## Background
Foundries, press shops and pallet lines move heavy castings, dies and stacked goods by crane, because common robots lift too little. They need a floor-mounted six-axis industrial robot arm for heavy loads. Its control cabinet is a separate project.

We are a machinery maker with machining, gear cutting, heat treatment, welding, sheet metal and painting in house. Our suppliers cover castings, forgings, mouldings, extrusions, springs, drives, bearings and electronics.

## Goals
- Handle 350 kg, gripper included, at a reach of 2,650 mm from the swing axis to the wrist centre.
- Accept a load whose centre lies 500 mm from the wrist's bend axis and 230 mm off the flange's axis.
- Speeds: swing 100°/s, the two main arm axes 95°/s, wrist roll and bend 105°/s, flange 170°/s.
- Swing half a turn to either side.
- Return to a taught point within ±0.5 mm.
- Offer compressed air and 24 V signals for the gripper on the upper part of the arm.
- Let any motor be changed in the cell without dismantling the arm.

## Constraints
- 600 robots a year. Works cost aim: 30,000 euros without the cabinet.
- Mass up to 2,200 kg. Shipped assembled, no higher than 2,500 mm.
- Floor plate: eight M20 anchors at (±325, ±307) and (±265, ±315) mm from the swing axis.
- Tool face to ISO 9409-1-200-6-M12.
- Three-phase 200 V motor supply. Protection IP54.
- Mechanical stops on the three main axes to ISO 10218-1, effective at rated load, full speed and full reach. Stop parts may be spent in a crash if they can be replaced.

# The design

## What 350 kg does to each joint
The load weighs 350 × 9.81 = 3,434 N. At 500 mm it puts 1,717 N m on the bend axis, and the hand's own weight adds an estimated 80. At 230 mm it puts 790 N m on the flange axis. With the forearm level it puts 3,434 × (1.256 + 0.5) = 6,030 N m on the elbow, and a wrist of about 135 kg adds 1,663, so 7,693 N m in all.

The link lengths follow from the reach: 370 + 1,050 × sin 75° + 1,256 × cos 14° + 200 × sin 14° = 2,651 mm. These are the shoulder's offset, the lower arm at full lean, and the forearm with its offset, which can't rise above 14° down there.

## Driving the elbow from the shoulder
A drive at the elbow is the simplest layout. The shoulder then carries the load's whole lever: 3,434 × (1.014 + 1.256 + 0.5) = 9,510 N m, before any arm weight. It also lifts an elbow drive of about 160 kg.

A parallel link is better here. The elbow's motor stays on the turret and turns a 400 mm crank, and a 1,050 mm link holds the forearm's angle. The shoulder feels the load as if it hung at the elbow: (350 + 338) × 9.81 × 1.014 = 6,840 N m, or about 7,970 with the weight of lower arm and link. Both axes can therefore use the same type of 8,800 N m reducer and of motor, which serves the cost aim. The price is that crank and lower arm must stay between 25° and 151° apart.

## Two drives face to face
The two motors sit outside the turret's cheeks on one axis. Each gives 45 × 231 × 0.85 = 8,840 N m, taken as the reducer's 8,800. At 95°/s it runs at 3,660 of its 3,800 rpm.

At the folded limit and J3's peak torque of 22,000 N m, the link pulls 22,000 / (0.4 × sin 25°) = 130 kN. A spherical roller bearing, 100 × 150 × 37, joins the crank's stub to the far leg of the lower arm. It returns this pull to the arm, and it tolerates some tilt.

## A spring instead of a counterweight
Taking 1,100 N m off the shoulder by dead weight on a 500 mm lever needs about 230 kg. With the pieces estimated at 1,950 kg, that nearly uses up the mass limit. Two nested springs inside the lower arm do the same. At full lean they pull 166 N/mm × (408 − 305) = 17 kN, on a pin 65 mm above the shoulder axis. The holding torque falls to about 6,870 N m.

## Swinging and stopping the swing
The swing motor drives a 30:137 gear pair and a hollow reducer of ratio 39, 178 in all. At 100°/s it turns at 2,970 of 3,000 rpm. The axis has 4,200 N m rated and 12,000 peak. With about 4,850 kg m² at full reach, it gets to speed in 0.7 s.

A fixed stop would block the full half turn, because the dog and the stop have width. So the dog under the turret pushes a slider, which moves 56 mm before it meets a steel tube, about 2° past the half turn. Load and wrist alone carry ½ × (350 × 3.15² + 135 × 2.65²) × 1.745² = 6.7 kJ, and the whole arm about 7.4 kJ. A 55 × 2.5 tube that folds at an estimated 90 kN over 85 mm takes 7.65 kJ. It is then replaced.

The other two axes land on urethane buffers 80 mm across.

## Three shafts through one forearm
Three wrist motors of about 14 kg each at the wrist would add 515 N m at the elbow, about half of the margin left there. They go behind the elbow and drive three nested shafts of 70, 50 and 25 mm.

| Axis | Spur pair | Reducer | Motor speed |
|---|---|---|---|
| Roll | 24:72 | 57 | 2,990 rpm |
| Bend | 31:65 | 81 | 2,970 rpm |
| Flange | 37:59 | 53 | 2,390 rpm |

The motors are good for 3,200 rpm. Roll and bend deliver 16 N m × ratio × 0.8, which is over 2,000 N m, so the reducers' 1,960 governs. The flange axis also passes two mitre pairs and a transfer pair, and is rated at 890 N m.

All three spur pairs have 96 mm between centres. The wheels get smaller toward the motors, so each pinion passes the wheels behind its own with at least 2 mm to spare.

The forearm is an A356 tube, since iron would weigh 2.6 times as much at the end of the arm. Near its root it is 174 mm outside and 146 inside and sees 7,140 N m / 261 cm³ = 27 MPa at rest. At J3's peak torque this becomes 27 × 22,000 / 7,693 = 77 MPa, and whether the casting bears that repeatedly is to be worked out before release.

## What 600 a year means for the pieces
Welded housings would need long seams and stress relief on every robot. Sand casting needs only patterns and core boxes and makes the hollow shapes directly. Base, turret, lower arm, crank, link, elbow housing and wrist body are ductile iron. These castings ask for draft, about 4 mm of stock on machined faces, and cores in the hollow ones.

Spur gears are 16MnCr5, hobbed and case-hardened, with unground teeth. They sit ahead of the reducers, so their play shrinks. On the swing, 0.24 mm of backlash gives 0.24 / 137 / 39 × 2,650 = 0.12 mm at the wrist. Pins are tempered 42CrMo4 with ground seats. Flat covers and brackets are laser-cut sheet, which needs no press tools.

Motors, reducers, bearings, seals, buffers and connectors are bought.

## Cables on the swing axis
The harness enters the base, rises through an 83 mm tube on the swing axis and is clamped on the turret. Half a turn over 440 mm of free length is 410° per metre, so the wires there are loose, fine-stranded and unsleeved. The harness goes on inside the lower arm and loops past the elbow. An air hose and a signal cable end at a junction box there, and three air lines lead on to a bulkhead plate.

## Building and servicing
The base gets its stop, cable tube and swing reducer, then the turret is lowered on. Lower arm, balancer, crank and both main reducers are joined on a bench and go between the cheeks as one group. The shoulder plates close it. Elbow housing, forearm with wrist, wrist motors and link follow, then the dress pack and connector box. The harness is laid through a hatch in the base. Each motor comes off with its pinion. Grease nipples and outlets serve the gear rooms.

## Check against the brief
- **Payload and load offset:** missed at the roll and bend axes, which have no margin. With the hand bent square and the 230 mm lying along the bend axis, the roll axis holds √(1,800² + 790²) = 1,966 N m, against a rating of 1,960. With the flange turned until the 230 mm lie square to the bend axis, and the hand tilted about 24° from level to put the load farthest out, that axis holds as much, against the same rating. The next larger reducer must go in at each, with a wider forearm collar and wrist neck for roll and a wider wrist drum and side plate for bend, which are to be worked out. The motors are ready for it at the present ratios: bend gives 16 × 65 / 31 × 81 × 0.8 = 2,170 N m, and roll through the 24:72 spur pair 16 × 3 × 57 × 0.8 = 2,190 N m, where 25:71 would give 2,070, only 5% over the load. The other axes hold the load at rest: the worst pose takes 3,434 × 1.808 + 1,324 × 1.272 = 7,890 of 8,800 N m at J3, and 790 of 890 at the flange. At J3's peak the elbow housing's groove would see an estimated 300 MPa, close to the iron's yield, if the gap of the tail's fork ran on under it. A wrist motor above and the lower arm below leave no room for more depth, so the tail is solid across there. This raises its section modulus from about 120 to 160 cm³ and leaves 300 × 120 / 160 = 225 MPa. Repeated, that is ±113 MPa about a mean of 113. EN-GJS-700-2 bears an estimated ±135 there under its cast skin, the other castings' EN-GJS-500-7 only about ±90, so this housing is cast in the former, with a chill at the thick spot; to be tested.
- **Reach:** met, 2,651 mm. The 151° limit holds the forearm 14° down at full lean, where one of 1,250 mm would reach only 2,645. The 6 mm more add 6 × cos 14° = 5.8 mm of reach and about 30 N m at J3. The larger roll reducer and its collar, an estimated 15 kg at 1.0 m, will add 150 more. J3 will then hold about 8,040 of 8,800 N m, without the added weight of the larger bend reducer, so the new pieces are to be weighed.
- **Speeds:** met on all six axes at the motor speeds above, provided that the larger wrist reducers keep the ratios of 57 and 81.
- **Half turn each way:** met, as the slider reaches its tube only about 2° past it.
- **±0.5 mm:** to be tested.
- **Air and signals:** met, with one supply hose, three outlets and four signals.
- **Motor change:** met. The brake leaves with the motor, so the arm is unloaded and put to rest before a main motor comes off. J3's two buffers serve as its prop, since they stand between the lower arm and the crank or forearm. The sound main axis moves until the other one is about to sink onto a buffer. That one's brake is then released until it has settled, and the sound axis's brake holds both, with 60 × 231 = 13,860 N m against about 5,000. At full lean a buffer bears (338 × 9.81 × 1.014 + 1,130 − 1,100) / 0.31 = 10.9 kN, or 2.2 MPa. Where no buffer can be reached, or the lower arm stands near upright and could tip either way, a hoist holds the arm by its eyebolt for J2, or by a sling round the forearm for J3. The hand must hang straight down before a wrist motor comes off. The bend motor has to be lifted about 4 mm on its way out, to pass the link's upper eye.
- **Cost:** not costed; the sum against the 30,000 euros is due before release. Shared main drives, sand castings, unground gears and laser-cut sheet serve it.
- **Mass:** met. The pieces add up to about 1,950 of 2,200 kg, to be weighed.
- **Shipping height:** met, about 2,240 of 2,500 mm with the arm folded back.
- **Floor plate, tool face, 200 V:** met, with eight 24 mm holes at the given anchor points, six M12 threads on a 200 mm circle and 200 V motors.
- **IP54:** to be tested.
- **Stops:** missed on the swing axis, to be tested on the other two. The crush tube has only about 3% in hand, and that with the motor's drive cut, so it needs a crush test. At full speed the drive's peak push adds 12,000 × 1.745 = 21 kW, which uses up the 0.25 kJ in hand within 12 ms. The roots of the base's stop lugs may yield locally, so they are inspected after a crash. The tube's wall must be thickened to cover the drive's push until it is cut, and the lugs' roots to bear the higher force without yielding; both are to be worked out, and dog, slider and rod checked for that force. J3's buffers are renewed after a full-speed hit. At full reach one of them, 40 mm high, gets ½ × (350 × 1.808² + 135 × 1.272²) × 1.658² = 1.9 kJ. Its stroke and force, and those of J2's buffers, are to be worked out ahead of the test, and larger buffers fitted if they fall short.

One more trade-off is the 16 mm² leads to the main motors, the largest their plugs accept. They bear an estimated 43.5 A with all motors loaded, while J3's worst pose needs 47 A, and 48 with the larger roll reducer, before the larger bend reducer's added weight. So the controller limits each main motor to 43 A rms, and long holds go on the brake. An overload trip for each main motor in the cabinet backs this up, set to the 43.5 A that its leads bear. No robot runs without it.

The model that follows has neither the larger roll and bend reducers, with the wider pieces round them, nor the stronger swing stop yet. All of these hold up its release, and so do the elbow housing's fatigue test, the forearm's fatigue sum and the costing.

design.py (build123d, millimetres) builds the pieces and their assembly, and ends with product, the parts list, where each made piece names the folder of its shop programs. Part 1 of 5:

FILE: design.py
"""Six-axis parallel-link industrial robot: 350 kg payload, 2650 mm reach."""

import math
from functools import cache
from typing import NamedTuple

from build123d import *


# ---------------------------------------------------------------- axes and pose
SHOULDER_X, SHOULDER_Z = -370, 950
ARM_LENGTH, CRANK_LENGTH = 1050, 400
ELBOW_OFFSET, FOREARM_LENGTH = 200, 1256
WRIST_LENGTH, FLANGE_THICK = 270, 35
LEAN, DROP, ROLL, BEND = 48, 17, -12, 24  # J2 back, J3 down, J4, J5 down

# ---------------------------------------------------------------- shop standards
DRAFT = 1.5  # degrees, on castings
STOCK = 4  # left on cast faces for machining
LEAD = 1  # lead-in chamfer of seats and spigots
SLIP = 0.06  # comes off a spigot
TIGHT = 0.04  # interference of a press fit
SNUG = 0.3  # interference of a rubber-cased seal
K5 = 0.01  # a shaft over its bearing's bore
F6 = 0.03  # a bore that slides onto such a shaft, over its nominal size
SHRUNK = 0.09  # interference of a pin that goes in chilled
FLOAT = 0.5  # end room of a bearing that takes no thrust
SHIM = 0.5  # as drawn; picked on assembly to preload a pair of tapered bearings, or to set a mesh or an end play
WASHER = 2.5  # ISO 7089 M12
GASKET, GASKET_GAP = 1, 0.8  # as cut, and tightened
PAPER = 0.3  # gasket paper
PLAY = 0.05  # a side, between the parts of a bought unit
BACKLASH = 0.12
DOWEL_D, DOWEL_LENGTH = 10, 20
DOWEL_SLOT = (DOWEL_D + 0.02, DOWEL_D + 2)  # wide (F7) and long
CORD, GROOVE_DEPTH, GROOVE_WIDTH = 3, 2.3, 4  # O-rings
PITCH = {3: 0.5, 4: 0.7, 5: 0.8, 6: 1, 8: 1.25, 10: 1.5, 12: 1.75, 16: 2, 20: 2.5}
HEAD = {3: 5.5, 4: 7, 5: 8.5, 6: 10, 8: 13, 10: 16, 12: 18, 16: 24, 20: 30}
HEX_KEY = {3: 2.5, 4: 3, 5: 4, 6: 5, 8: 6, 10: 8, 12: 10, 16: 14, 20: 17}
CLEARANCE = {3: 3.4, 4: 4.5, 5: 5.5, 6: 6.6, 8: 9, 10: 11, 12: 13.5, 16: 17.5, 20: 22}
COUNTERBORE = {5: 10, 6: 11, 8: 15, 10: 18, 12: 20, 16: 26, 20: 33}
WAYS = {"+X": (1, 0, 0), "-X": (-1, 0, 0), "+Y": (0, 1, 0), "-Y": (0, -1, 0), "+Z": (0, 0, 1), "-Z": (0, 0, -1)}


# ---------------------------------------------------------------- sketches and features
def at(normal, x=0, y=0, z=0):
    """A work plane through (x, y, z) that looks along one of the piece's axes."""
    return Plane((x, y, z), x_dir=WAYS["+Y" if "X" in normal else "+X"], z_dir=WAYS[normal])


def both_sides(x, y, half):
    return [at("+Z", x, y, half), at("-Z", x, y, -half)]


def flipped(plane):
    return Plane(plane.origin, x_dir=plane.x_dir, z_dir=-plane.z_dir)


def polar(radius, angle):
    return radius * math.cos(math.radians(angle)), radius * math.sin(math.radians(angle))


def circle_of(count, diameter):
    """A bolt circle that straddles the x axis."""
    return [polar(diameter / 2, (k + 0.5) * 360 / count) for k in range(count)]


def corners_of(width, height, x=0, y=0):
    return [(x + i * width / 2, y + j * height / 2) for i, j in ((1, 1), (-1, 1), (-1, -1), (1, -1))]


def oblong(width, height, radius, x=0, y=0):
    return [(*corner, radius) for corner in corners_of(width, height, x, y)]


def outline(corners):
    """A sketch through corners (x, y), each rounded by its third number if it has one."""
    with BuildSketch() as sketch:
        Polygon(*[corner[:2] for corner in corners], align=None)
        for x, y, *radius in corners:
            if radius:
                fillet(sketch.vertices().sort_by_distance((x, y, 0))[0], radius[0])
    return sketch.face()


def turned(profile, plane=Plane.XY, mode=Mode.ADD):
    """Revolves a profile of (radius, height) about the plane's normal."""
    section = Plane(plane.origin, x_dir=plane.x_dir, z_dir=-plane.y_dir) * outline(profile)
    revolve(section, Axis(plane.origin, plane.z_dir), mode=mode)


def disc(d, z0, z1, plane=Plane.XY, mode=Mode.ADD, bore=0):
    turned([(bore / 2, z0), (d / 2, z0), (d / 2, z1), (bore / 2, z1)], plane, mode)


def slab(corners, z0, z1, plane=Plane.XY, mode=Mode.ADD):
    extrude(plane.offset(z0) * outline(corners), z1 - z0, dir=plane.z_dir, mode=mode)


def drafted(corners, z0, z1, parting=0, edge=0, draft=DRAFT):
    """A cast slab that has its outline at the parting and leans in from there; edge rounds its end faces."""
    with BuildPart() as part:
        for z in {z0, z1} - {parting}:
            half = Solid.extrude_taper(outline(corners), (0, 0, abs(z - parting)), draft)
            if edge:
                half = half.fillet(edge, half.faces().sort_by(Axis.Z)[-1].edges())
            add(Pos(0, 0, parting) * (half if z > parting else half.mirror(Plane.XY)))
    return part.part


def stepped(outside, inside=(), edge=0.5):
    """A turned profile from steps (diameter, from, to) that rise along the axis; outer corners are chamfered."""
    bore = [(d / 2, z) for d, *ends in inside for z in ends] or [(0, outside[0][1]), (0, outside[-1][2])]
    points = [Vector(d / 2, z) for d, *ends in outside for z in ends] + [Vector(p) for p in reversed(bore)]
    profile = []
    for before, here, after in zip(points[-1:] + points, points, points[1:] + points[:1]):
        come, go = here - before, after - here
        sharp = here.X > 0 and come.cross(go).Z > 0 and min(come.length, go.length) > 2 * edge
        profile += [here - come.normalized() * edge, here + go.normalized() * edge] if sharp else [here]
    return [(p.X, p.Y) for p in profile]


def lofted(rows, count=24):
    """A flowing cast body along x through rows (x, y0, y1, z0, z1, corner radius below, above), parted at z = 0."""
    rates = [[(v - u) / (b[0] - a[0]) for u, v in zip(a, b)] for a, b in zip(rows, rows[1:])]
    inner = [[2 * p * q / (p + q) if p * q > 0 else 0 for p, q in zip(a, b)] for a, b in zip(rates, rates[1:])]
    slopes, lean, sections = [rates[0], *inner, rates[-1]], math.tan(math.radians(DRAFT)), []
    for i in range(count):
        x = rows[0][0] + (rows[-1][0] - rows[0][0]) * i / (count - 1)
        k = max(j for j in range(len(rows) - 1) if rows[j][0] <= x)
        h = rows[k + 1][0] - rows[k][0]
        t = (x - rows[k][0]) / h
        _, y0, y1, z0, z1, r0, r1 = (
            (1 + 2 * t) * (1 - t) ** 2 * a + t * (1 - t) ** 2 * h * p + t * t * (3 - 2 * t) * b + t * t * (t - 1) * h * q
            for a, b, p, q in zip(rows[k], rows[k + 1], slopes[k], slopes[k + 1]))
        section = [(y1, 0), (y1 - lean * z1, z1, r1), (y0 + lean * z1, z1, r1),
                   (y0, 0), (y0 - lean * z0, z0, r0), (y1 + lean * z0, z0, r0)]
        sections.append(at("+X", x) * outline(section).outer_wire())
    return Solid.make_loft(sections)


def boss(d, height, plane, mode=Mode.ADD):
    """A cast boss that is d across at its top, which lies in the plane."""
    turned([(0, -height), (d / 2 + height / 12, -height), (d / 2, 0, 2), (0, 0)], plane, mode)


class Holes(NamedTuple):
    """Holes that enter the plane: "drill", "tap" or "ream". The tool starts cutting `above` the plane."""
    plane: Plane
    points: list
    d: float
    depth: float
    kind: str = "drill"
    counterbore: tuple = (0, 0)
    above: float = 0

    @property
    def drill(self):
        """Diameter and full depth of the drilled hole."""
        if self.kind == "tap":
            return round(self.d - PITCH[self.d], 2), self.depth + 3 * PITCH[self.d]
        return (self.d - 0.3, self.depth + 1) if self.kind == "ream" else (self.d, self.depth)

    def cut(self):
        (d, depth), (wide, sunk) = self.drill, self.counterbore
        if self.kind == "ream":
            d, depth = self.d, self.depth
        profile = [(0, -depth - d / 2 * math.tan(math.radians(20))), (d / 2, -depth)]
        if self.kind == "tap":
            profile += [(d / 2, -self.depth), (self.d / 2, -self.depth)]
        profile += [(self.d / 2, -sunk), (wide / 2, -sunk), (wide / 2, self.above)] if wide else [(self.d / 2, self.above)]
        with BuildPart(mode=Mode.PRIVATE) as hole:
            turned([*profile, (0, self.above)])
        with Locations(self.plane), Locations(*self.points):
            add(hole.part, mode=Mode.SUBTRACT)


class Seat(NamedTuple):
    """A bore that enters the plane, opened from a hole that is `cored` across."""
    plane: Plane
    d: float
    depth: float
    cored: float = 0
    lead: float = LEAD

    def cut(self):
        r = self.d / 2
        mouth = [(r, -self.lead), (r + self.lead, 0)] if self.lead else [(r, 0)]
        turned([(0, -self.depth), (r, -self.depth), *mouth, (0, 0)], self.plane, Mode.SUBTRACT)


class Facing(NamedTuple):
    """A round face in the plane, about a hole that is `cored` across or about a spigot (diameter, height)."""
    plane: Plane
    d: float
    cored: float = 0
    stock: float = STOCK + 1
    spigot: tuple = ()

    def cut(self):
        inner = [(0, self.stock), (0, 0)]
        if self.spigot:
            r, height = self.spigot[0] / 2, self.spigot[1]
            inner = [(r - LEAD, height), (r, height - LEAD), (r, 0)]
        turned([(self.d / 2, 0), (self.d / 2, inner[0][1]), *inner], self.plane, Mode.SUBTRACT)


class Pocket(NamedTuple):
    """A flat, slot or window with its floor in the plane; root is the radius between floor and walls."""
    plane: Plane
    corners: list
    stock: float = STOCK + 1
    root: float = 0

    def cut(self):
        with BuildPart(mode=Mode.PRIVATE) as pocket:
            slab(self.corners, 0, self.stock)
            if self.root:
                fillet(pocket.faces().sort_by(Axis.Z)[0].edges(), self.root)
        add(self.plane * pocket.part, mode=Mode.SUBTRACT)


class Slot(NamedTuple):
    """A round-ended slot that enters the plane and lies along its x; both flanks are finished."""
    plane: Plane
    width: float
    length: float
    depth: float

    def cut(self):
        with BuildSketch(mode=Mode.PRIVATE) as slot:
            SlotOverall(self.length, self.width)
        extrude(self.plane * slot.face(), self.depth, dir=-self.plane.z_dir, mode=Mode.SUBTRACT)


class Undercut(NamedTuple):
    """A groove under the plane, cut sideways from diameter `start` to diameter `end`."""
    plane: Plane
    start: float
    end: float
    width: float

    def cut(self):
        disc(max(self.start, self.end), -self.width, 0, self.plane, Mode.SUBTRACT, min(self.start, self.end))


def machine(features):
    for feature in features:
        feature.cut()


def zero_mark(plane):
    """One of two dots that line up at an axis's zero, to well within half a turn of its motor"""
    return Holes(plane, [(0, 0)], 2.5, 2, above=3)


class Bolts(NamedTuple):
    """ISO 4762 screws through a joint face whose normal points to their heads, and the dowels that clock it.

    In the piece that slot names, "tapped" or "clear", the last dowel has a slot that points at the joint's pilot or at the other dowel.
    """
    size: int
    length: int
    grip: float
    points: list = [(0, 0)]
    sunk: float = 0
    dowels: list = []
    washer: float = 0
    slot: str = ""

    def dowel_holes(self, face, side):
        reamed, slots, depth = self.dowels, [], DOWEL_LENGTH / 2 + 0.5
        if side == self.slot:
            *_, locator, middle = map(face.from_local_coords, [(0, 0), *self.dowels])
            reamed, slots = self.dowels[:-1], [Slot(Plane(middle, x_dir=middle - locator, z_dir=face.z_dir), *DOWEL_SLOT, depth)]
        return ([Holes(face, reamed, DOWEL_D, depth, "ream")] if reamed else []) + slots

    def tapped(self, face):
        depth = math.ceil(self.length - self.grip - self.washer + 2 * PITCH[self.size])
        return [Holes(face, self.points, self.size, depth, "tap"), *self.dowel_holes(face, "tapped")]

    def clear(self, face, above=0):
        """Clearance holes, drilled from the side of the heads."""
        thick = self.grip + self.sunk
        counterbore = (COUNTERBORE[self.size], self.sunk) if self.sunk else (0, 0)
        holes = Holes(face.offset(thick), self.points, CLEARANCE[self.size], thick + 1, "drill", counterbore, above)
        return [holes, *self.dowel_holes(flipped(face), "clear")]

    def through(self, face):
        """Clearance holes, drilled from the joint face."""
        holes = Holes(flipped(face), [(x, -y) for x, y in self.points], CLEARANCE[self.size], self.grip + 1)
        return [holes, *self.dowel_holes(flipped(face), "clear")]


class Key(NamedTuple):
    """DIN 6885 A parallel key; it lies on the +x side of its shaft."""
    width: float
    height: float
    length: float
    in_shaft: float
    in_hub: float

    def floor(self, d, z):
        return at("+X", d / 2 - self.in_shaft, 0, z)

    def seat(self, d, z):
        return Pocket(self.floor(d, z), oblong(self.width, self.length + 0.2, self.width / 2 - 0.01), self.in_shaft)

    def keyway(self, d, z0, z1):
        reach = d / 2 + self.in_hub
        slab(corners_of(reach, self.width, reach / 2), z0, z1, mode=Mode.SUBTRACT)


class Ring(NamedTuple):
    """A bought bearing, bush or seal; corner is the chamfer of a bearing's inner ring."""
    name: str
    bore: float
    outer: float
    width: float
    corner: float = 0.3

    @property
    def seat(self):
        """The housing's bore, a light press fit."""
        return self.outer - TIGHT / 2

    @property
    def sliding_seat(self):
        """The housing's bore at the middle of H7, for an outer ring whose load stands still."""
        return self.outer + TIGHT / 2


class Teeth(NamedTuple):
    """Involute teeth of 20 degrees between two heights; one tooth stands on +x."""
    module: float
    count: float
    z0: float = 0
    z1: float = 0

    @property
    def tip(self):
        return self.module * (self.count + 2)

    def flank(self, steps=5):
        """Radius and half the tooth's angle, from the root or the base circle up to the tip."""
        pitch, pressure = self.module * self.count / 2, math.radians(20)
        base = pitch * math.cos(pressure)
        start, points = max(base, pitch - 1.25 * self.module), []
        for k in range(steps):
            r = start + (self.tip / 2 + 0.1 - start) * k / (steps - 1)
            roll = math.acos(base / r)
            half = (math.pi * self.module / 2 - BACKLASH) / (2 * pitch) + math.tan(pressure) - pressure - math.tan(roll) + roll
            points.append((r, math.degrees(half)))
        return points

    def cut(self):
        step, root, flank = 360 / self.count, self.module * (self.count / 2 - 1.25), self.flank()
        right, left = [polar(r, a) for r, a in flank], [polar(r, step - a) for r, a in flank]
        floor = [polar(root, flank[0][1]), polar(root, step - flank[0][1])] if flank[0][0] > root else []
        with BuildSketch() as gap:
            with BuildLine():
                Spline(*right)
                Spline(*left)
                Polyline(right[0], *floor, left[0])
                Polyline(right[-1], polar(self.tip / 2 + 1, step / 2), left[-1])
            make_face()
        gaps = [Pos(0, 0, self.z0) * Rot(0, 0, k * step) * gap.face() for k in range(self.count)]
        extrude(gaps, self.z1 - self.z0, dir=(0, 0, 1), mode=Mode.SUBTRACT)


SMALL_KEY, MOTOR_KEY, LARGE_KEY = Key(8, 7, 28, 4, 3.3), Key(10, 8, 45, 5, 3.3), Key(14, 9, 28, 5.5, 3.8)
SHORT_KEY = SMALL_KEY._replace(length=18)
# The wrist's solid shafts have a thread in each end: a stud in it draws the gear on, and a screw and washer then hold it
END_WASHER, END_RECESS, WHEEL_LIP = Ring("hardened shaft end washer", 9, 34, 4), 36, 2
END_SCREW = Bolts(8, 20, END_WASHER.width)
# The other hubs are locked by a set screw, opposite the key, whose dog point enters the shaft; ISO 4028
SET_SCREW, SET_SCREW_LENGTH, SET_DOG = 10, 12, (7, 2.5)


def set_face(d, z):
    return at("-X", -d / 2, 0, z)


def set_dimple(d, z):
    return Holes(set_face(d, z), [(0, 0)], SET_DOG[0], SET_DOG[1], above=1)


def set_thread(hub, bore, z):
    return Holes(set_face(hub, z), [(0, 0)], SET_SCREW, (hub - bore) / 2 + 4, "tap")


# Bearings, bushes and seals
CENTRE_BEARING = Ring("ball bearing 61822", 110, 140, 16)
SUPPORT_BEARING = Ring("sealed spherical roller bearing 23020-2RS", 100, 150, 37)
ELBOW_BEARING = Ring("tapered roller bearing 32014", 70, 110, 25)
LINK_BEARING = Ring("tapered roller bearing 32010", 50, 80, 20, 1)
ROLL_BEARING = TILT_BEARING = Ring("ball bearing 6014", 70, 110, 20)
NECK_BEARING = Ring("ball bearing 6310", 50, 110, 27)
SHAFT_BEARING = Ring("ball bearing 6205", 25, 52, 15)
LARGE_NEEDLES = Ring("drawn cup needle bearing HK5020", 50.05, 58.07, 20)  # bores as they are once pressed in
SMALL_NEEDLES = Ring("drawn cup needle bearing HK2520", 25.05, 32.05, 20)
EYE_BUSH = Ring("self-lubricating bronze bush with graphite plugs", 30.05, 36, 36)
GUIDE_BUSH = EYE_BUSH._replace(bore=32.1, outer=40, width=40)
TUBE_SEAL = Ring("NBR lip seal", 95, 120, 10)
ELBOW_SEAL = Ring("NBR lip seal", 85, 110, 10)
LINK_SEAL = Ring("NBR lip seal", 62, 80, 8)
ROLL_SEAL = Ring("NBR lip seal", 70, 100, 8)
NECK_SEAL = Ring("NBR lip seal", 50, 72, 8)
TILT_SEAL = Ring("NBR lip seal", 85, 110, 8)
BEND_SEAL = Ring("NBR lip seal G for needle bearings", 50, 58, 4)
TWIST_SEAL = BEND_SEAL._replace(bore=25, outer=32)
THRUST_BEARING = Ring("needle thrust bearing AXK2542 with two washers", 25.1, 42, 4)
THRUST_WASHER = Ring("axial bearing washer LS2542", 25.1, 42, 3)
SET_COLLAR = Ring("set collar DIN 705 A", 50.04, 80, 18)
SMALL_SHIM = Ring("shim ring DIN 988", 25.1, 35, SHIM)
LARGE_SHIM = Ring("shim ring DIN 988", 50.1, 62, SHIM)
ELBOW_SHIM = Ring("shim ring DIN 988", 90.1, 109.9, SHIM)
PIN_SHIM = Ring("precision shim ring", 14, 49.9, SHIM)  # it covers the pin's end, so the screw can't dish the washer
CIRCLIP_THICK, CIRCLIP_GROOVE = 2, (55, 2.15)  # DIN 472 for a bore of 52
SHAFT_CIRCLIP_THICK, SHAFT_CIRCLIP_GROOVE = 2.5, (67, 2.65)  # DIN 471 for a shaft of 70


# ---------------------------------------------------------------- motors and reducers
class Motor(NamedTuple):
    """A servo motor: flange face at z = 0, shaft toward -z. Sockets are (angle, height, diameter)."""
    name: str
    square: float
    bolts: Bolts
    spigot: float
    stator_end: float
    brake_end: float
    encoder_end: float
    encoder_d: float
    shaft_d: float
    shoulder: float
    shaft_end: float
    key: Key
    sockets: tuple
    encoder_shift: float = 0  # sideways, off the way to a flange screw

    def socket(self, k):
        """The mouth of the power (0) or encoder (1) socket."""
        angle, z, _ = self.sockets[k]
        mouth = Rot(0, 0, angle) * Pos(self.square / 2 + 18, k * self.encoder_shift, z)
        return Plane(mouth.position, x_dir=(0, 0, 1), z_dir=(*polar(1, angle), 0))

    @property
    def key_z(self):
        return -(self.shoulder + self.shaft_end) / 2


class Reducer(NamedTuple):
    """A cycloidal reducer: the case's joint face at z = 0, the carrier's toward +z. Pairs are (diameter, height).

    The ratio is that of the input to the member that turns; with a back cover it is sealed on the spigot's side.
    """
    name: str
    ratio: int
    flange: tuple
    spigot: tuple
    body: tuple
    carrier: tuple
    journal: tuple
    hollow: float
    kilograms: tuple
    back_cover: float = 0

    @property
    def output(self):
        return at("+Z", z=self.carrier[1])


MOTOR_NAME = ("AC servo motor 200 V, {} N m at {} A, {} N m peak, {} rpm, {} kW while it moves, "
              "with thermal protector, shaft seal, 90 V brake of {} N m and absolute encoder")
MAIN_AMPS, SWING_AMPS, WRIST_AMPS = 53, 29, 16  # windings that induce under 190 V at their axis's top speed
MAIN_MOTOR = Motor(MOTOR_NAME.format(45, MAIN_AMPS, 130, 3800, 18, 60),
                   174, Bolts(12, 30, 17, circle_of(4, 200)), 114.3, 221, 263, 298, 112, 32, 6, 62, MOTOR_KEY,
                   ((-90, 242, 40), (0, 242, 18)))
SWING_MOTOR = MAIN_MOTOR._replace(name=MOTOR_NAME.format(30, SWING_AMPS, 90, 3000, 9.4, 35), stator_end=160, brake_end=205, encoder_end=268,
                                  sockets=((-90, 182, 40), (-45, 182, 18)), encoder_shift=-22)
WRIST_MOTOR = Motor(MOTOR_NAME.format(16, WRIST_AMPS, 46, 3200, 5.3, 20),
                    130, Bolts(8, 25, 14, circle_of(4, 145)), 110, 120, 185, 230, 96, 24, 6, 50, SMALL_KEY,
                    ((-90, 138, 24), (-90, 170, 18)))
DRAW_THREAD = Holes(Plane.XY, [(0, 0)], 8, 20, "tap")  # in each motor shaft's end

SWING_REDUCER = Reducer("hollow cycloidal reducer 570, 4900 N m", 39, (570, 45), (486, 24), (486, 138), (420, 155), (136, 135), 104, (62, 82, 10))
MAIN_REDUCER = Reducer("sealed cycloidal reducer 500, 8800 N m", 231, (500, 30), (434, 67), (434, 50), (340, 58), (70, 38), 58, (62, 59, 3), 4)
ROLL_REDUCER = Reducer("sealed hollow cycloidal reducer 272, 1960 N m", 57, (272, 38), (220, 25), (226, 40), (228, 72), (96, 20), 54, (9, 14, 1), 4)
BEND_REDUCER = Reducer("cycloidal reducer 284, 1960 N m", 81, (284, 35), (220, 6), (236, 60), (200, 70), (78, 40), 0, (9, 12, 1))
TWIST_REDUCER = Reducer("cycloidal reducer 190, 1000 N m", 53, (190, 27), (144, 15), (152, 30), (152, 52), (46, 22), 0, (4, 6, 0.4))

# ---------------------------------------------------------------- base and swing axis
BASE_X, BASE_Y, BASE_FRONT = 360, 350, -400
BASE_ARM, FRONT_ARM = 190, 265  # half widths of the plinth's arms; the front one carries J1's stop
BASE_WALL, BASE_RIM = 18, 6  # wall, height of the rim over the floor
FOOT_TOP, PLINTH_TOP, NECK_TOP, PLINTH_DRAFT = 48, 190, 284, 1.1
TRAY_FACE = at("-Z", z=16)  # a plate closes the base below and carries the harness's slack
FEET = corners_of(570, 550)
ANCHOR_HOLES = corners_of(650, 614) + corners_of(530, 630)
SWING_FACE = 350
SWING_SEAT = SWING_FACE - SWING_REDUCER.carrier[1]
DECK = 530
SWING_OUTLET_Z = 235  # grease leaves low on the swing reducer, through a hole in the base's neck
TRUNK_Y, TRUNK_Z, TRUNK_HOLE = -110, 134, 64  # the harness enters the base
SWING_PINION_TEETH, CENTRE_TEETH = Teeth(2, 30, 0, 32.5), Teeth(2, 137, 0, 30)
SWING_MOTOR_ANGLE, SWING_MOTOR_TURN = -50, 62  # the motor stands 6 mm beside the link's path
SWING_MOTOR_AT = polar(SWING_PINION_TEETH.count + CENTRE_TEETH.count, SWING_MOTOR_ANGLE)
SWING_MOTOR_FACE = Plane((*SWING_MOTOR_AT, DECK), x_dir=(*polar(1, SWING_MOTOR_TURN), 0), z_dir=(0, 0, 1))
# As the turret is lowered, its skirt finds the reducer's flange and its seat the spigot; only then does it slide over the centre bearing
SKIRT_BORE, SKIRT_Z, GEAR_ROOF = SWING_REDUCER.flange[0] + 3, 288, 502
CENTRE_GEAR_Z, CENTRE_BEARING_Z, CENTRE_PILOT = 469, 503, (180, 6)
TUBE_FOOT, TUBE_BORE, TUBE_FLANGE_D = SWING_SEAT - 14, 83, 150
POCKET_SIZE, POCKET_WALL, POCKET_Z = (300, 80, 330), 8, 46  # wide, high, long; alone it only carries the box
BOX_X, BOX_Y, BOX_SIZE, BOX_WALL = -562, -135, (304, 330, 106), 7
BOX_FLOOR = POCKET_Z + POCKET_SIZE[1] / 2
BOX_PAD = 17  # height of the pads in the box
BOX_PANEL = -BOX_SIZE[0] / 2 + 2
SOCKET_Z, SOCKET_DEPTH, INLET_Y = 52, 20, -129


class Socket(NamedTuple):
    """An EN 175301-801 panel housing: its size, the distance of its screws, and the modules that fill its frame."""
    size: str
    pitch: float
    face: Plane
    modules: str
    contacts: int
    amps: float
    mm2: float


SOCKETS = {
    "Power": Socket("24B", 130, at("-X", BOX_PANEL, 55, SOCKET_Z), "six 2-pole 70 A modules and an earth lug on their frame", 13, 70, 22),
    "Wrist": Socket("16B", 103, at("+Y", -20, BOX_SIZE[1] / 2 - 2, SOCKET_Z), "three 4-pole 40 A modules and a 12-pole 10 A module", 24, 40, 6),
    "Signal": Socket("10B", 83, at("-X", BOX_PANEL, -66, SOCKET_Z), "two 25-pole 4 A modules with contacts for 0.08 to 0.5 mm2", 50, 4, 0.5)}
BOX_CLAMP_AT, BATTERY_AT, BOARD_AT = (95, TRUNK_Y - BOX_Y), (45, -100), (-74, -105)
EARTH_FACES = {"earth": at("+Z", 10, 110, BOX_PAD), "screens": at("+Z", -95, -5, BOX_PAD)}
INDEX_FACE = at("-Y", 150, -BASE_Y + 8, 150)
INDEX_MARK = (-56, 101)  # J1's zero mark on the index plate
# J1's stop: a dog under the turret's rear shoves a slider along a rod, and drives it into a steel tube 2 degrees past either half turn.
# The tube folds at about 90 kN over 85 mm, which takes the 7.4 kJ of the loaded arm at full reach and speed with the drive cut, and is then
# renewed. Its wall must still be thickened to bear the drive's push until the cut
STOP_X, STOP_Z, STOP_FLOOR, STOP_TOP, STOP_ROD_D = -330, 229, 192, 264, 40
STOP_LUG, STOP_ROOT = 80, 5  # width of the lugs that hold the rod, and the radius at their root
SLIDER_SIZE, SLIDER_HEIGHT, SLIDER_SHOULDER, SLIDER_TOOTH, SLIDER_TRAVEL = (60, 56), 90, 257, 24, 56
CRUSH_D, CRUSH_BORE, CRUSH_LENGTH = 55, 50, 116  # annealed precision tube, EN 10305-1
CRUSH_RING = Ring("rubber ring, NBR", STOP_ROD_D - 1.2, CRUSH_BORE, 5)  # centres each end of a tube on the rod
STOP_SPAN = SLIDER_SIZE[1] / 2 + SLIDER_TRAVEL + CRUSH_LENGTH
DOG_FACE, DOG_SIZE = at("-Z", 318, 0, 300), (44, 64)
# The harness's loop is reached through a hatch in the plinth's rear
HATCH_FACE, HATCH_SIZE, HATCH_LAP = at("+X", BASE_X - 6, 0, 105), (240, 100), 16
HAND_HOLE_FACE, HAND_HOLE_D = at("-Y", -70, 6 - BASE_Y, 108), 96

SWING_BOLTS = Bolts(16, 120, 96, circle_of(16, 340), 83, [(170, 0)], slot="tapped")
TURRET_BOLTS = Bolts(16, 60, 32, [p for p in circle_of(18, 520) if not -100 < p[0] < -10], 22, [(265, 0)], slot="clear")
TUBE_SCREWS = Bolts(6, 16, 6, circle_of(4, 126), 7)
CENTRE_SCREWS = Bolts(8, 30, 15, circle_of(6, 156), 9)
TRAY_SCREWS = Bolts(6, 12, 3, [(200, 200), (-190, FRONT_ARM - BASE_WALL), (-190, BASE_WALL - FRONT_ARM), (200, -200)])
POCKET_BOLTS = Bolts(12, 20, POCKET_WALL, [(-15, 0), (60, 0), (135, 0)])
BOX_SCREWS = Bolts(8, 20, 12, corners_of(220, 150, 0, 40), 5)
LID_SCREWS = Bolts(6, 16, 4, corners_of(280, 306))
SOCKET_SCREWS = {name: Bolts(4, 12, 5, corners_of(socket.pitch, 32)) for name, socket in SOCKETS.items()}
BATTERY_SCREWS = Bolts(4, 10, 3, [(-76, 0), (76, 0)])
BOARD_SCREWS = Bolts(3, 8, 1.6, corners_of(50, 30))
EARTH_SCREW = Bolts(5, 10, 2)
INDEX_SCREWS = Bolts(8, 20, 8, [(6, 2), (-4, 20)])
STOP_SCREW = Bolts(16, 80, 54)
DOG_BOLTS = Bolts(16, 40, 21, [(0, -16), (0, 16)], 19)
HATCH_SCREWS = Bolts(6, 12, 3, [(x, y) for x in (-120, 0, 120) for y in (-58, 58)])
SIDE_COVER_SCREWS = Bolts(6, 12, 3, circle_of(4, HAND_HOLE_D + HATCH_LAP))

# ---------------------------------------------------------------- turret and shoulder
# Links are drawn from the side: x along the link, z across the robot toward its left.
CHEEK_IN, CHEEK_PANEL, CHEEK_OUT, CHEEK_BORE, WING_X = 233, 245, 264, 400, 46
CHEEK_BORDER = [(-649, 782, 6), (-466, 468, 6), (-426, 468, 6), (-621, 802, 6)]  # a raised band along each cheek's front edge, (x, z)
HUB_FACE, HUB_BACK, HUB_R = 172, 88, 256
CARRIER_FACE = HUB_FACE + MAIN_REDUCER.carrier[1]
PLATE_R, PLATE_PARTING, PLATE_FACE, PLATE_DISC_R, MOTOR_FACE = 262, 272, 290, 195, 300
LIFT_PADS, LIFT_PAD_Z, LIFT_PAD_FACE = (-395, -160), 452, 276
LEAD_HOLE, LEAD_SLEEVE = (-25, 690), (200, 250)  # (x, z), and the grommet's ends across the robot
GUARD_PAD, GUARD_FACE, GUARD_REACH = (5, 825), 235, 165
SPARE_THREADS = [(-33, -239, 495), (-11, -235, 495), (22, -220, 785), (22, -220, 744)]  # for a user's brackets
ZERO_R = 300  # a pin through each cheek enters the upright lower arm and the level crank
SHELF_X, SHELF_Z = -508, 640  # carries the balancer's post
# J2 meets its buffers 2 degrees past its range: forward with the lower arm's front, backward with a heel on its hub
BUFFER_D, BUFFER_HEIGHT, HEEL_BUFFER_HEIGHT, BUFFER_STUD, LEAN_STOP = 80, 40, 80, (12, 14), 77
LIP = Plane((-616, 0, 756), x_dir=(0, 1, 0), z_dir=(math.sin(math.radians(11)), 0, math.cos(math.radians(11))))
BUFFER_Y = (-45, 40)
HEEL_R, HEEL_Z, HEEL_TOP, HEEL_TURN = 346, 132, 175, Rot(0, 0, LEAN_STOP - 90)
SHELF_BACK = SHOULDER_X - HEEL_BUFFER_HEIGHT
# With the arm leaning far back, the link comes down on a buffer on a pillar before it reaches the harness
PILLAR_FACE, PILLAR_D, PILLAR_HEIGHT = at("+Z", 96, 14, DECK), 60, 110
TRUNK_CLAMP_Y, TRUNK_CLAMP_Z, TRUNK_TURN = 66, 566, Rot(0, 0, 115)  # its screws face the open rear
DECK_SADDLE = Plane((-130, -135, DECK), x_dir=(*polar(1, 125), 0), z_dir=(0, 0, 1))
SHELF_SADDLE = Plane((-500, -205, SHELF_Z + STOCK), x_dir=(*polar(1, 50), 0), z_dir=(0, 0, 1))

CASE_BOLTS = Bolts(16, 55, 30, circle_of(16, 468), dowels=[(234, 0)], slot="tapped")
CARRIER_BOLTS = Bolts(16, 80, 50, [polar(150, 18 * k) for k in range(20)], 20, [(115, 0)], slot="clear")
CHEEK_BOLTS = Bolts(16, 40, 14, circle_of(12, 470), 12, [(216, 0)])
COVER_SCREWS = Bolts(5, 12, 4, circle_of(4, 158))
INPUT_SCREW = Bolts(8, 80, 66)
SWING_PINION_SCREW = Bolts(8, 20, 4.5)
GUARD_SCREWS = Bolts(8, 16, 4, [(-13, 0), (13, 0)])
BRACKET_SCREWS = Bolts(8, 16, 4, [(-25, 0), (25, 0)])
PILLAR_SCREWS = Bolts(8, 80, 66, circle_of(4, 38), PILLAR_HEIGHT - 66)
INPUT_TEETH = Teeth(2, 17, -128, -92)

# ---------------------------------------------------------------- lower arm, balancer, crank and link
ARM_ROWS = [(130, -70, 200, -82, 150, 24, 24), (255, -66, 205, -82, 152, 24, 24), (400, -52, 213, -164, 168, 24, 24),
            (490, -60, 215, -168, 168, 24, 24), (615, -60, 212, -168, 168, 24, 24), (720, -57, 185, -168, 168, 24, 24),
            (884, -50, 137, -168, 168, 22, 22), (1050, -76, 84, -168, 168, 18, 18)]
ARM_ROOM = [(170, -30, 170, -46, 80, 14, 30), (265, -34, 187, -64, 118, 24, 42), (410, -26, 198, -146, 152, 24, 24),
            (490, -36, 202, -155, 154, 20, 20), (615, -39, 199, -155, 155, 14, 14), (720, -44, 171, -155, 155, 14, 14),
            (858, -36, 128, -154, 154, 14, 14)]
# The balancer swings out through a tapered slot in the arm's back, (x, z); the walls thicken toward it and toward the hub
BALANCER_SLOT = [(200, -64), (400, -62, 200), (614, -40, 42), (614, 42, 46), (420, 80, 200), (200, 83)]
LEG_OUT, LEG_IN, SUPPORT_Z = -85, -50, -74  # the arm's far leg and its bearing, which hands the link's pull back to the arm
# The crank's web thickens toward its stub; the leg is dished over it, and has a boss inside for the bearing's width
LEG_DISH, LEG_BOSS, STUB_ROOT, DISH_R = -76, -31, -80, 160
CROTCH, EAR_IN, EAR_OUT, EAR_R = 880, 112, 170, 90
LUG_HALF, ELBOW_BEARING_Z = 104, 124
INNER_CLAMP = Plane((250, 176, 54), x_dir=(0, 0, 1), z_dir=(0, -1, 0))  # reached through the slot, past the balancer's end
WALL_SADDLE = Plane((520, 188, -22), x_dir=(-1, 0, -1), z_dir=(0, -1, 0))
# J3's two buffers on the lower arm's back: the crank's eye meets one at 23 degrees, a nose on the elbow's tail the other
ARM_BUFFERS = [Plane(Pos(x, -58, z) * Rot(91, 0, 0)) for x, z in ((392, -106), (740, -80))]  # on cast pads with 1 degree of draft
OPEN_STOP = 152
OUTER_CLAMP = Plane((835, 75, -172), x_dir=(0, 1, 0), z_dir=(0, 0, -1))
LINK_ROWS = [(0, -50, 52, -28, 28, 12, 12), (180, -112, 9, -28, 28, 12, 12), (330, -158, -28, -28, 28, 12, 12),
             (390, -163, -33, -28, 28, 12, 12), (450, -156, -26, -28, 28, 12, 12), (750, -99, 17, -28, 28, 12, 12),
             (1050, -51, 49, -28, 28, 12, 12)]
EYE_R, EYE_HALF, EYE_SHOULDER = 56, 38, 8
FORK_IN, FORK_OUT, CRANK_BACK, CRANK_RIB, CRANK_PARTING = 44, 75, -154, -153, -103
CRANK_SWEEP = CRANK_LENGTH + EYE_R + 12
# The link pulls beside the crank's lever, so a hollow gusset runs from the eye onto the hub, under the folded arm
GUSSET_Z, GUSSET_HOLLOW = -97, [(242, -44, 16), (346, -28, 16), (346, 16, 16), (242, -6, 16)]
GUSSET_ROWS = [(180, -66, -18, -4, 6, 2, 4), (250, -66, 18, -4, 34, 2, 8), (320, -60, 42, -4, 48, 2, 8), (CRANK_LENGTH, -48, 44, -4, 49, 2, 8)]
FORK_FACE = FORK_OUT - 2
LINK_THREADS = [(340, -132), (410, -134)]  # for a user's brackets

# The spring balancer lies inside the lower arm; its sizes run from the upper pin down the rod
BALANCER_Z, BALANCER_RISE = 8, 65
ANCHOR_Y, ANCHOR_BORE, ANCHOR_PIN = 44, 142, (21, -70)
CLEVIS_BASE, CLEVIS_ROOT, CLEVIS_WIDE, CLEVIS_DEEP, CLEVIS_GAP = 80, 55, 66, 60, 37
CLEVIS_BORES, BALANCER_PIN_D = (28, 32), 29.98  # the stepped pin is pressed into both cheeks and runs free in its bush
BARREL_D, BARREL_BORE, BARREL_START, BARREL_END = 134, 112, 100, 520
SPRINGS = {"Outer": (108, 18, 13), "Inner": (70, 12, 20.5)}  # across, wire, coils; wound opposite ways, 166 N/mm together
SPRING_FREE, SPRING_FITTED, SPRING_PILOT = 408, 342, 45  # 361 long with the arm upright, 305 at full lean, 270 solid
SPRING_SEAT = BARREL_END - 6
ROD_D, ROD_START = 32, SPRING_SEAT - SPRING_FITTED
POST_EYE = (SHOULDER_X - SHELF_X, SHOULDER_Z + BALANCER_RISE - SHELF_Z)
POST_HALF = 28
POST_SADDLES = [Plane((x, y, POST_HALF), x_dir=(*polar(1, turn), 0), z_dir=(0, 0, 1)) for x, y, turn in ((120, 240, 15), (76, 120, -32))]

POST_BOLTS = Bolts(16, 50, 26, [(x, y) for x in (-42, 0, 42) for y in (-42, 42)])
ANCHOR_SCREWS = Bolts(8, 25, 9, circle_of(4, 162), 9)
BARREL_SCREWS = Bolts(6, 35, 20, circle_of(10, 123))
CLEVIS_SCREW = Bolts(20, 50, 20)
ELBOW_CAP_SCREWS = Bolts(8, 20, 5, circle_of(6, 136), 9)
LINK_CAP_SCREWS = Bolts(5, 20, 10, circle_of(4, 95), 6)
PIN_SCREW = Bolts(12, 25, 6, sunk=10)
CRANK_PIN_SCREWS = Bolts(8, 25, 8, circle_of(4, 88))
SADDLE_SCREW = Bolts(6, 16, 5, [(0, -15)], 7)
CLAMP_SCREWS = Bolts(6, 45, 36, [(-20, 0), (20, 0)], 6)  # DIN 3015-1 group 4
BOX_CLAMP_SCREWS = Bolts(6, 60, 52, [(-26, 0), (26, 0)], 6)  # DIN 3015-1 group 5
TRUNK_CLAMP_SCREWS = Bolts(6, 90, 77, BOX_CLAMP_SCREWS.points, 18)

# ---------------------------------------------------------------- elbow housing and forearm
# Origin on the forearm's axis above the elbow, x toward the motors.
GEARBOX_ROWS = [(10, -134, 134, -134, 134, 124, 124), (50, -146, 146, -152, 128, 134, 100),
                (105, -158, 158, -176, 126, 140, 48), (168, -158, 158, -176, 126, 140, 44)]
GEARBOX_ROOM = [(16, -121, 121, -122, 100, 100, 60), (50, -130, 130, -138, 106, 112, 70),
                (100, -144, 144, -162, 112, 126, 44), (139, -144, 144, -162, 112, 126, 40)]
GEARBOX_THREADS = [(54, 44), (54, -16)]  # for a user's brackets
GEARBOX_BACK, ROOT_WALL, ROOT_R, ROOT_SPIGOT = 160, 28, 138, (200, 8)
TAIL_OUTLINE = [(-16, -100), (-40, -200), (40, -262, 30), (150, -228, 120), (452, -256, 48), (452, -156, 42),
                (169, -156), (169, -100)]
# The tail meets the motors' face in a round cast groove, in which the cutter runs out; the fork's gap ends short of it
TAIL_GROOVE, TAIL_GROOVE_R = at("+Z", GEARBOX_BACK + 7, -151), 8
# The wheels get smaller toward the motors, so that each pinion is drawn out clear of the wheels behind its own
WHEEL_MODULE, WHEEL_FACE, MOTOR_RADIUS = 2, 18, 96
WHEEL_COUNTS = {"Roll": 72, "Bend": 65, "Twist": 59}
PINION_COUNTS = {axis: 2 * MOTOR_RADIUS // WHEEL_MODULE - count for axis, count in WHEEL_COUNTS.items()}
# The motor's angle, where the teeth start and where the shaft ends
WRIST_DRIVES = {"Roll": (30, 77, 40), "Bend": (150, 97, 98), "Twist": (270, 117, 129)}
ELBOW_CLAMP = Plane((128, -10, -182), x_dir=(*polar(1, -35), 0), z_dir=(0, 0, -1))
EYEBOLT_FACE, EYEBOLT_SHANK = at("+Y", 22, 167), 27  # DIN 580 M16
COLLAR_X = -946
FOREARM_PADS, FOREARM_PAD_Y = (-678, -335, -175), 94
RETAINER_SCREWS = Bolts(6, 16, 4, circle_of(4, 140))
# 85 N m: 45 kN each, 145 MPa on the aluminium
ROOT_BOLTS = Bolts(12, 45, 26, circle_of(16, 244), dowels=[(122, 0)], washer=WASHER, slot="tapped")
COLLAR_BOLTS = Bolts(10, 60, 38, circle_of(16, 250), dowels=[(125, 0)], slot="tapped")

# ---------------------------------------------------------------- wrist
# Origin where the three wrist axes meet, x toward the elbow, z along the bend axis.
ROLL_FACE = FOREARM_LENGTH + COLLAR_X
NECK_FACE = ROLL_FACE - ROLL_REDUCER.carrier[1]
NECK_R, NECK_FLANGE_R, BARREL_R, DRUM_R, DRUM_FACE = 65, 108, 85, 144, -90
NECK_PAD = at("+Y", 130, NECK_R + 3)
CASE_UNDER, TILT_BEARING_Z, CASE_FLOOR, CASE_RIM, COVER_THICK = 85, 94, 115, 140, 14
TRANSFER_TEETH = Teeth(2, 70, 119, 137)
TRANSFER = TRANSFER_TEETH.module * TRANSFER_TEETH.count
TWIST_FACE = TWIST_REDUCER.carrier[1] - WRIST_LENGTH
SIDE_FACE = DRUM_FACE - BEND_REDUCER.carrier[1]
SIDE_THICK, PILOT = 20, (60, 5)
CASE_OUTLINE = [(90, 90, 76), (-226, 90, 50), (-226, -90, 50), (90, -90, 76)]
COVER_OUTLINE = [(88, 88, 74), (-224, 88, 48), (-224, -88, 48), (88, -88, 74)]
LUG_X, LUG_SIZE = -181, (66, 168)  # the tilt housing's foot on the side plate
SIDE_OUTLINE = [(102, 110, 96), (-216, LUG_SIZE[1] / 2, 16), (-216, -LUG_SIZE[1] / 2, 16), (102, -110, 96)]
NECK_BOLTS = Bolts(10, 40, 20, circle_of(16, 192), dowels=[(96, 0)], slot="clear")
DRUM_BOLTS = Bolts(10, 50, 35, circle_of(16, 260), dowels=[(130, 0)], slot="tapped")
SIDE_BOLTS = Bolts(12, 30, 8, circle_of(12, 150), 12, [(52, 0)], slot="clear")
# At 45 kN a screw, friction alone holds 2980 N m, and J5's peak puts 2660 on this face; two dowels back it up
LUG_BOLTS = Bolts(12, 35, 8, corners_of(30, 132, LUG_X) + corners_of(30, 80, LUG_X), 12,
                  [(LUG_X, -53), (LUG_X, 53)], slot="clear")
# Tightened to 7 N m: 6 kN each, 135 MPa on the aluminium
GEAR_COVER_SCREWS = Bolts(6, 20, 7.5, [(x, s * y) for x, y in ((59, 60), (-45, 77), (-95, 77), (-202, 64)) for s in (1, -1)], 6.5)
TWIST_BOLTS = Bolts(8, 45, 27, circle_of(12, 172))
FLANGE_BOLTS = Bolts(10, 30, 14, circle_of(8, 96), 11, [(48, 0)], slot="clear")
TOOL_CIRCLE, TOOL_PILOT, FLANGE_D = 200, 125, 250  # ISO 9409-1-200-6-M12


class Mitre(NamedTuple):
    """A straight mitre gear: the cones' apex at the origin, the hub's end at z = mount. Its shaft ends on a lip (bore, z)"""
    module: float
    count: int
    face: float
    bore: float
    hub: float
    mount: float
    crown: float
    lip: tuple
    key: Key

    def on_heel(self, height, across=0):
        """A point of the back cone's tangent plane at +x, that high above the pitch line."""
        r, rise = self.module * self.count / 2, height * math.sqrt(0.5)
        return Vector(r + rise, across, r - rise)

    @property
    def toe(self):
        return 1 - self.face / self.on_heel(0).length

    @property
    def dish(self):
        """The floor of the hollow between the teeth's toes."""
        return round(self.on_heel(self.gap[0][0]).Z * self.toe, 1)

    @property
    def gap(self):
        """Root, middle and tip of a gap's flank at the heel: (height, half width)."""
        m = self.module
        return [(-1.2 * m, 0.5 * m), (0, math.pi * m / 4 + BACKLASH), (1.1 * m, 1.47 * m)]

    @property
    def key_z(self):
        return (self.lip[1] + self.mount) / 2

    @property
    def set_screw_z(self):
        return self.lip[1] + 9


LARGE_MITRE = Mitre(5, 20, 13, 50, 70, 99, 103, (44, 66.5), LARGE_KEY)
SMALL_MITRE = Mitre(4, 16, 12, 25, 42, 62, 68, (21, 30), SMALL_KEY)
NECK_BEARINGS, CROSS_BEARINGS = LARGE_MITRE.mount + SHIM, SMALL_MITRE.mount + SHIM  # where the pair behind a mitre starts
CROSS_COLLAR = (32, CROSS_BEARINGS + 2 * SHAFT_BEARING.width, 105)
TRANSFER_RECESS = 127  # the floor under a transfer gear's washer
SET_COLLAR_Z = NECK_BEARINGS + 2 * NECK_BEARING.width + SHIM  # it locks the bend shaft in the neck's bearings

# ---------------------------------------------------------------- dress pack
DRESS_Z, DRESS_THICK, DRESS_BEND_X = 130, 8, 84

DRESS_OUTLINE = [(0, 105), (0, -90), (80, -90, 10), (80, 120, 10), (160, 118, 40), (232, 104, 10), (246, -130, 10), (384, -130, 10),
                 (398, 270, 10), (316, 270, 10), (312, 172, 10), (236, 184, 60), (144, 178, 6), (144, 262, 6), (4, 262, 6), (4, 105)]  # from the bend
BULKHEAD_OUTLINE = [(-90, 0), (105, 0), (105, 150, 10), (-265, 150, 10), (-265, 70, 10), (-90, 70, 10)]  # y, out from the bend
BULKHEAD_PORTS = [(-5, 110), (-48, 110), (-90, 110)]
JUNCTION_AT, JUNCTION_SIZE = (150, 208), (156, 112, 90)
JUNCTION_INLETS = [(22, 0), (-22, 0)]  # signals and air come in from behind
CONDUIT_D, CONDUIT_BORE, CONDUIT_Z, CONDUIT_R = 70, 56, 182, 100
CONDUIT_CENTRE, CONDUIT_END, CONDUIT_CLAMP_X = (520, 112), 345, (440, 448)
DRESS_SCREWS = Bolts(10, 20, DRESS_THICK, [(146, y) for y in (-55, 0, 55)])
JUNCTION_SCREWS = Bolts(8, 16, DRESS_THICK, corners_of(100, 70))
CONDUIT_SCREWS = Bolts(8, 80, 60, [(-43, 0), (43, 0)], 28)


# ---------------------------------------------------------------- where the links stand
def side_view(origin, angle):
    return Plane.XZ.location * Pos(*origin) * Rot(0, 0, angle)


SHOULDER = side_view((SHOULDER_X, SHOULDER_Z), 0)
ARM = SHOULDER * Rot(0, 0, 90 - LEAN)
CRANK = SHOULDER * Rot(0, 0, DROP)
CRANK_PIN = CRANK * Pos(CRANK_LENGTH, 0)
LINK = CRANK_PIN * Rot(0, 0, 90 - LEAN - DROP)
ELBOW = ARM * Pos(ARM_LENGTH, 0)
FORE = ELBOW * Rot(0, 0, DROP + LEAN - 90) * Pos(0, ELBOW_OFFSET)
TAIL_PIN = FORE * Pos(CRANK_LENGTH, -ELBOW_OFFSET)
WRIST_CENTRE = FORE * Pos(-FOREARM_LENGTH, 0)
WRIST = WRIST_CENTRE * Rot(ROLL, 0, 0)
TILT = WRIST * Rot(0, 0, BEND)
BOX = Pos(BOX_X, BOX_Y, BOX_FLOOR)
POST = side_view((SHELF_X, SHELF_Z, BALANCER_Z), 0)
ANCHOR_FACE = at("+X", CROTCH, ANCHOR_Y, BALANCER_Z)
ANCHOR = ARM * ANCHOR_FACE.location
UPPER_PIN, LOWER_PIN = (ANCHOR * Pos(ANCHOR_PIN[0], 0, ANCHOR_PIN[1])).position, (POST * Pos(*POST_EYE)).position
BALANCER = Plane(UPPER_PIN, x_dir=(0, -1, 0), z_dir=LOWER_PIN - UPPER_PIN).location
BALANCER_LENGTH = (LOWER_PIN - UPPER_PIN).length
ROD_END = round(BALANCER_LENGTH - CLEVIS_BASE, 2)


# ---------------------------------------------------------------- castings: skin, core, machining
def plinth_plan(inset):
    """The base from above: four arms, with a bay for the anchor bolts between each two."""
    x, y, arm, front = BASE_X - inset, BASE_Y - inset, BASE_ARM - inset, BASE_FRONT - STOCK + inset
    bay, r = 222 - inset, 40 - inset
    half = [(x, arm, r), (bay, bay, 60 + inset), (arm, y, r), (-arm, y, r),
            (8 - bay, FRONT_ARM + 6 - inset, 30 + inset), (front, FRONT_ARM - inset, r)]
    return half + [(u, -v, radius) for u, v, radius in reversed(half)]


@cache
def base_skin():
    with BuildPart() as part:
        add(drafted(plinth_plan(0), BASE_RIM, PLINTH_TOP, BASE_RIM, 14, PLINTH_DRAFT))
        add(drafted(oblong(2 * BASE_X - 6, 2 * BASE_Y - 6, 36), BASE_RIM, FOOT_TOP, BASE_RIM, 6, 3))
        for x, y in FEET:
            boss(136, BASE_RIM + STOCK + 2, at("-Z", x, y, -STOCK))
        turned([(0, 175), (293, 175), (292, 188), (278, 200, 12), (272, NECK_TOP, 5),
                (254, NECK_TOP, 5), (250, SWING_SEAT + 7, 5), (0, SWING_SEAT + 7)])
        add(drafted(oblong(SLIDER_SIZE[0] + 6, 2 * STOP_SPAN, 6, STOP_X), PLINTH_TOP - 10, STOP_FLOOR + STOCK, PLINTH_TOP - 10))
        for way in (1, -1):
            lug = oblong(STOP_LUG, STOP_SCREW.grip + 2 * STOCK + STOP_ROOT, 6, STOP_X, way * (STOP_SPAN + (STOP_SCREW.grip - STOP_ROOT) / 2))
            add(drafted(lug, PLINTH_TOP - 10, STOP_TOP, PLINTH_TOP - 10, 4))
    return part.part


@cache
def base_cores():
    """Hollow from below, with a ring under the reducer's bolts and the cables' way up"""
    with BuildPart() as openings:
        slab(oblong(*HATCH_SIZE, 30), -2 * BASE_WALL, BASE_WALL, HATCH_FACE)
        disc(HAND_HOLE_D, -2 * BASE_WALL, BASE_WALL, HAND_HOLE_FACE)
        add(base_skin(), mode=Mode.INTERSECT)
    with BuildPart() as core:
        add(drafted(plinth_plan(BASE_WALL), -50, PLINTH_TOP - 20, BASE_RIM, 8, PLINTH_DRAFT))
        turned([(0, 160), (80, 160, 5), (90, 169, 5), (125, 169, 5), (145, 152, 5), (195, 152, 5), (213, 172), (0, 172)], mode=Mode.SUBTRACT)
        for x, y in TRAY_SCREWS.points:
            boss(54, 24, at("-Z", x, y, TRAY_FACE.origin.Z - STOCK), Mode.SUBTRACT)
        turned([(0, 150), (38, 150), (36, SWING_SEAT + 50), (0, SWING_SEAT + 50)])
        add(openings.part)
    return [core.part]


POCKET_FACE = at("-X", BASE_FRONT, BOX_Y, POCKET_Z)
STOP_FACES = [at(side, STOP_X, way * STOP_SPAN, STOP_Z) for side, way in (("+Y", 1), ("-Y", -1))]
BASE_CUTS = [
    *[Facing(at("-Z", x, y), 150) for x, y in FEET],
    *[Facing(at("-Z", x, y, TRAY_FACE.origin.Z), 62, stock=17) for x, y in TRAY_SCREWS.points], *TRAY_SCREWS.tapped(TRAY_FACE),
    Seat(at("+Z", z=SWING_SEAT + 7), SWING_REDUCER.carrier[0], 7, 70),
    Seat(at("+Z", z=SWING_SEAT), TUBE_FLANGE_D, SWING_SEAT - TUBE_FOOT, 70),
    Seat(at("+Z", z=TUBE_FOOT), TUBE_BORE + 3, 22, 70),
    *SWING_BOLTS.tapped(at("+Z", z=SWING_SEAT)),
    *TUBE_SCREWS.tapped(at("+Z", z=TUBE_FOOT)),
    *[Facing(at("+Z", x, y, FOOT_TOP - 3), 40, stock=4) for x, y in ANCHOR_HOLES], Holes(at("+Z", z=FOOT_TOP), ANCHOR_HOLES, 24, FOOT_TOP + 1),
    Pocket(at("-X", BASE_FRONT, 0, 95), oblong(2 * FRONT_ARM + 20, 240, 30)),
    Seat(at("-X", BASE_FRONT, TRUNK_Y, TRUNK_Z), TRUNK_HOLE, 22),
    Holes(POCKET_FACE, POCKET_BOLTS.points, POCKET_BOLTS.size, BASE_WALL + 1, "tap"),
    Pocket(INDEX_FACE, oblong(150, 90, 12, -20, 20), 9),
    *INDEX_SCREWS.tapped(INDEX_FACE),
    Pocket(HATCH_FACE, oblong(*[size + 2 * HATCH_LAP + 4 for size in HATCH_SIZE], 12), 7), *HATCH_SCREWS.tapped(HATCH_FACE),
    Facing(HAND_HOLE_FACE, HAND_HOLE_D + 2 * HATCH_LAP + 4, HAND_HOLE_D, 7), *SIDE_COVER_SCREWS.tapped(HAND_HOLE_FACE),
    Pocket(at("+Z", STOP_X - 2, 0, STOP_FLOOR), oblong(76, 2 * STOP_SPAN - 22, 10.5)),
    *[Pocket(at("+Z", STOP_X, way * y, STOP_FLOOR), oblong(STOP_LUG + 24, 22, 10.5), STOP_TOP - STOP_FLOOR + 1, STOP_ROOT)
      for way in (1, -1) for y in (STOP_SPAN - 11, STOP_SPAN + STOP_SCREW.grip + 11)],
    *[cut for face in STOP_FACES for cut in STOP_SCREW.clear(face)],
    Holes(at("+Y", 0, 276, SWING_OUTLET_Z), [(0, 0)], 24, 27, above=2)]


def make_base():
    with BuildPart() as part:
        add(base_skin())
        add(base_cores(), mode=Mode.SUBTRACT)
        machine(BASE_CUTS)
    return part.part


TURRET_PLAN = [(-720, 268), (-115, 268, 200), (90, 196), (90, -196), (-115, -268, 200), (-720, -268)]
RIM_R = 345
TURRET_FOOT = [(0, 284), (300, 284), (RIM_R, 292, 5), (RIM_R, 324, 10), (306, 346, 25), (290, 394, 10), (236, 404, 10),
               (234, DECK + STOCK, 12), (0, DECK + STOCK)]


def turret_side():
    """The cheek from the side: a round boss on a leaning front, with a wing behind."""
    r = PLATE_R + 16
    crown = [(SHOULDER_X + x, SHOULDER_Z + y, r - 1) for x, y in (polar(r / math.cos(math.radians(20)), a) for a in range(55, 176, 40))]
    return [(-642, 852, 40), (-672, 782, 24), (-502, 490, 200), (-448, 404, 30), (-300, 390, 200), (72, 386, 20), (72, 812, 60), *crown]


def turret_foot():
    turned(TURRET_FOOT)
    for point in SWING_MOTOR.bolts.points[2:]:  # an ear under each of the motor's outer screws
        x, y, _ = SWING_MOTOR_FACE.from_local_coords(point)
        slab(oblong(60, 30, 14, -15), DECK - 50, DECK + STOCK - 1, Plane((x, y, 0), x_dir=(x, y, 0), z_dir=(0, 0, 1)))


@cache
def turret_skin():
    with BuildPart() as part:
        add(Plane.XZ * drafted(turret_side(), -280, 280))
        slab(TURRET_PLAN, 300, 1300, mode=Mode.INTERSECT)
        sides = [f for f in part.faces() if abs(f.normal_at().Y) > 0.8]
        fillet([e for f in sides for e in f.edges() if sum(e in g.edges() for g in sides) == 1], 10)
        turret_foot()
        for side, way in (("-Y", -1), ("+Y", 1)):
            for x in LIFT_PADS:
                add(at(side, x, 0, LIFT_PAD_Z) * drafted(oblong(108, 42, 10), 245, LIFT_PAD_FACE + STOCK, 245, 2, 5))
            add(Plane.XZ * drafted(CHEEK_BORDER, -way * 262, -way * 274, -way * 262, 3, 5))
            boss(52, 44, at(side, GUARD_PAD[0], way * (GUARD_FACE + STOCK / 2), GUARD_PAD[1]))
            turned([(0, 180), (22, 180), (30, 260), (0, 260)], at(side, LEAD_HOLE[0], 0, LEAD_HOLE[1]), Mode.SUBTRACT)
            turned([(0, 225), (194, 225), (196, 270), (0, 270)], at(side, SHOULDER_X, 0, SHOULDER_Z), Mode.SUBTRACT)
    return part.part
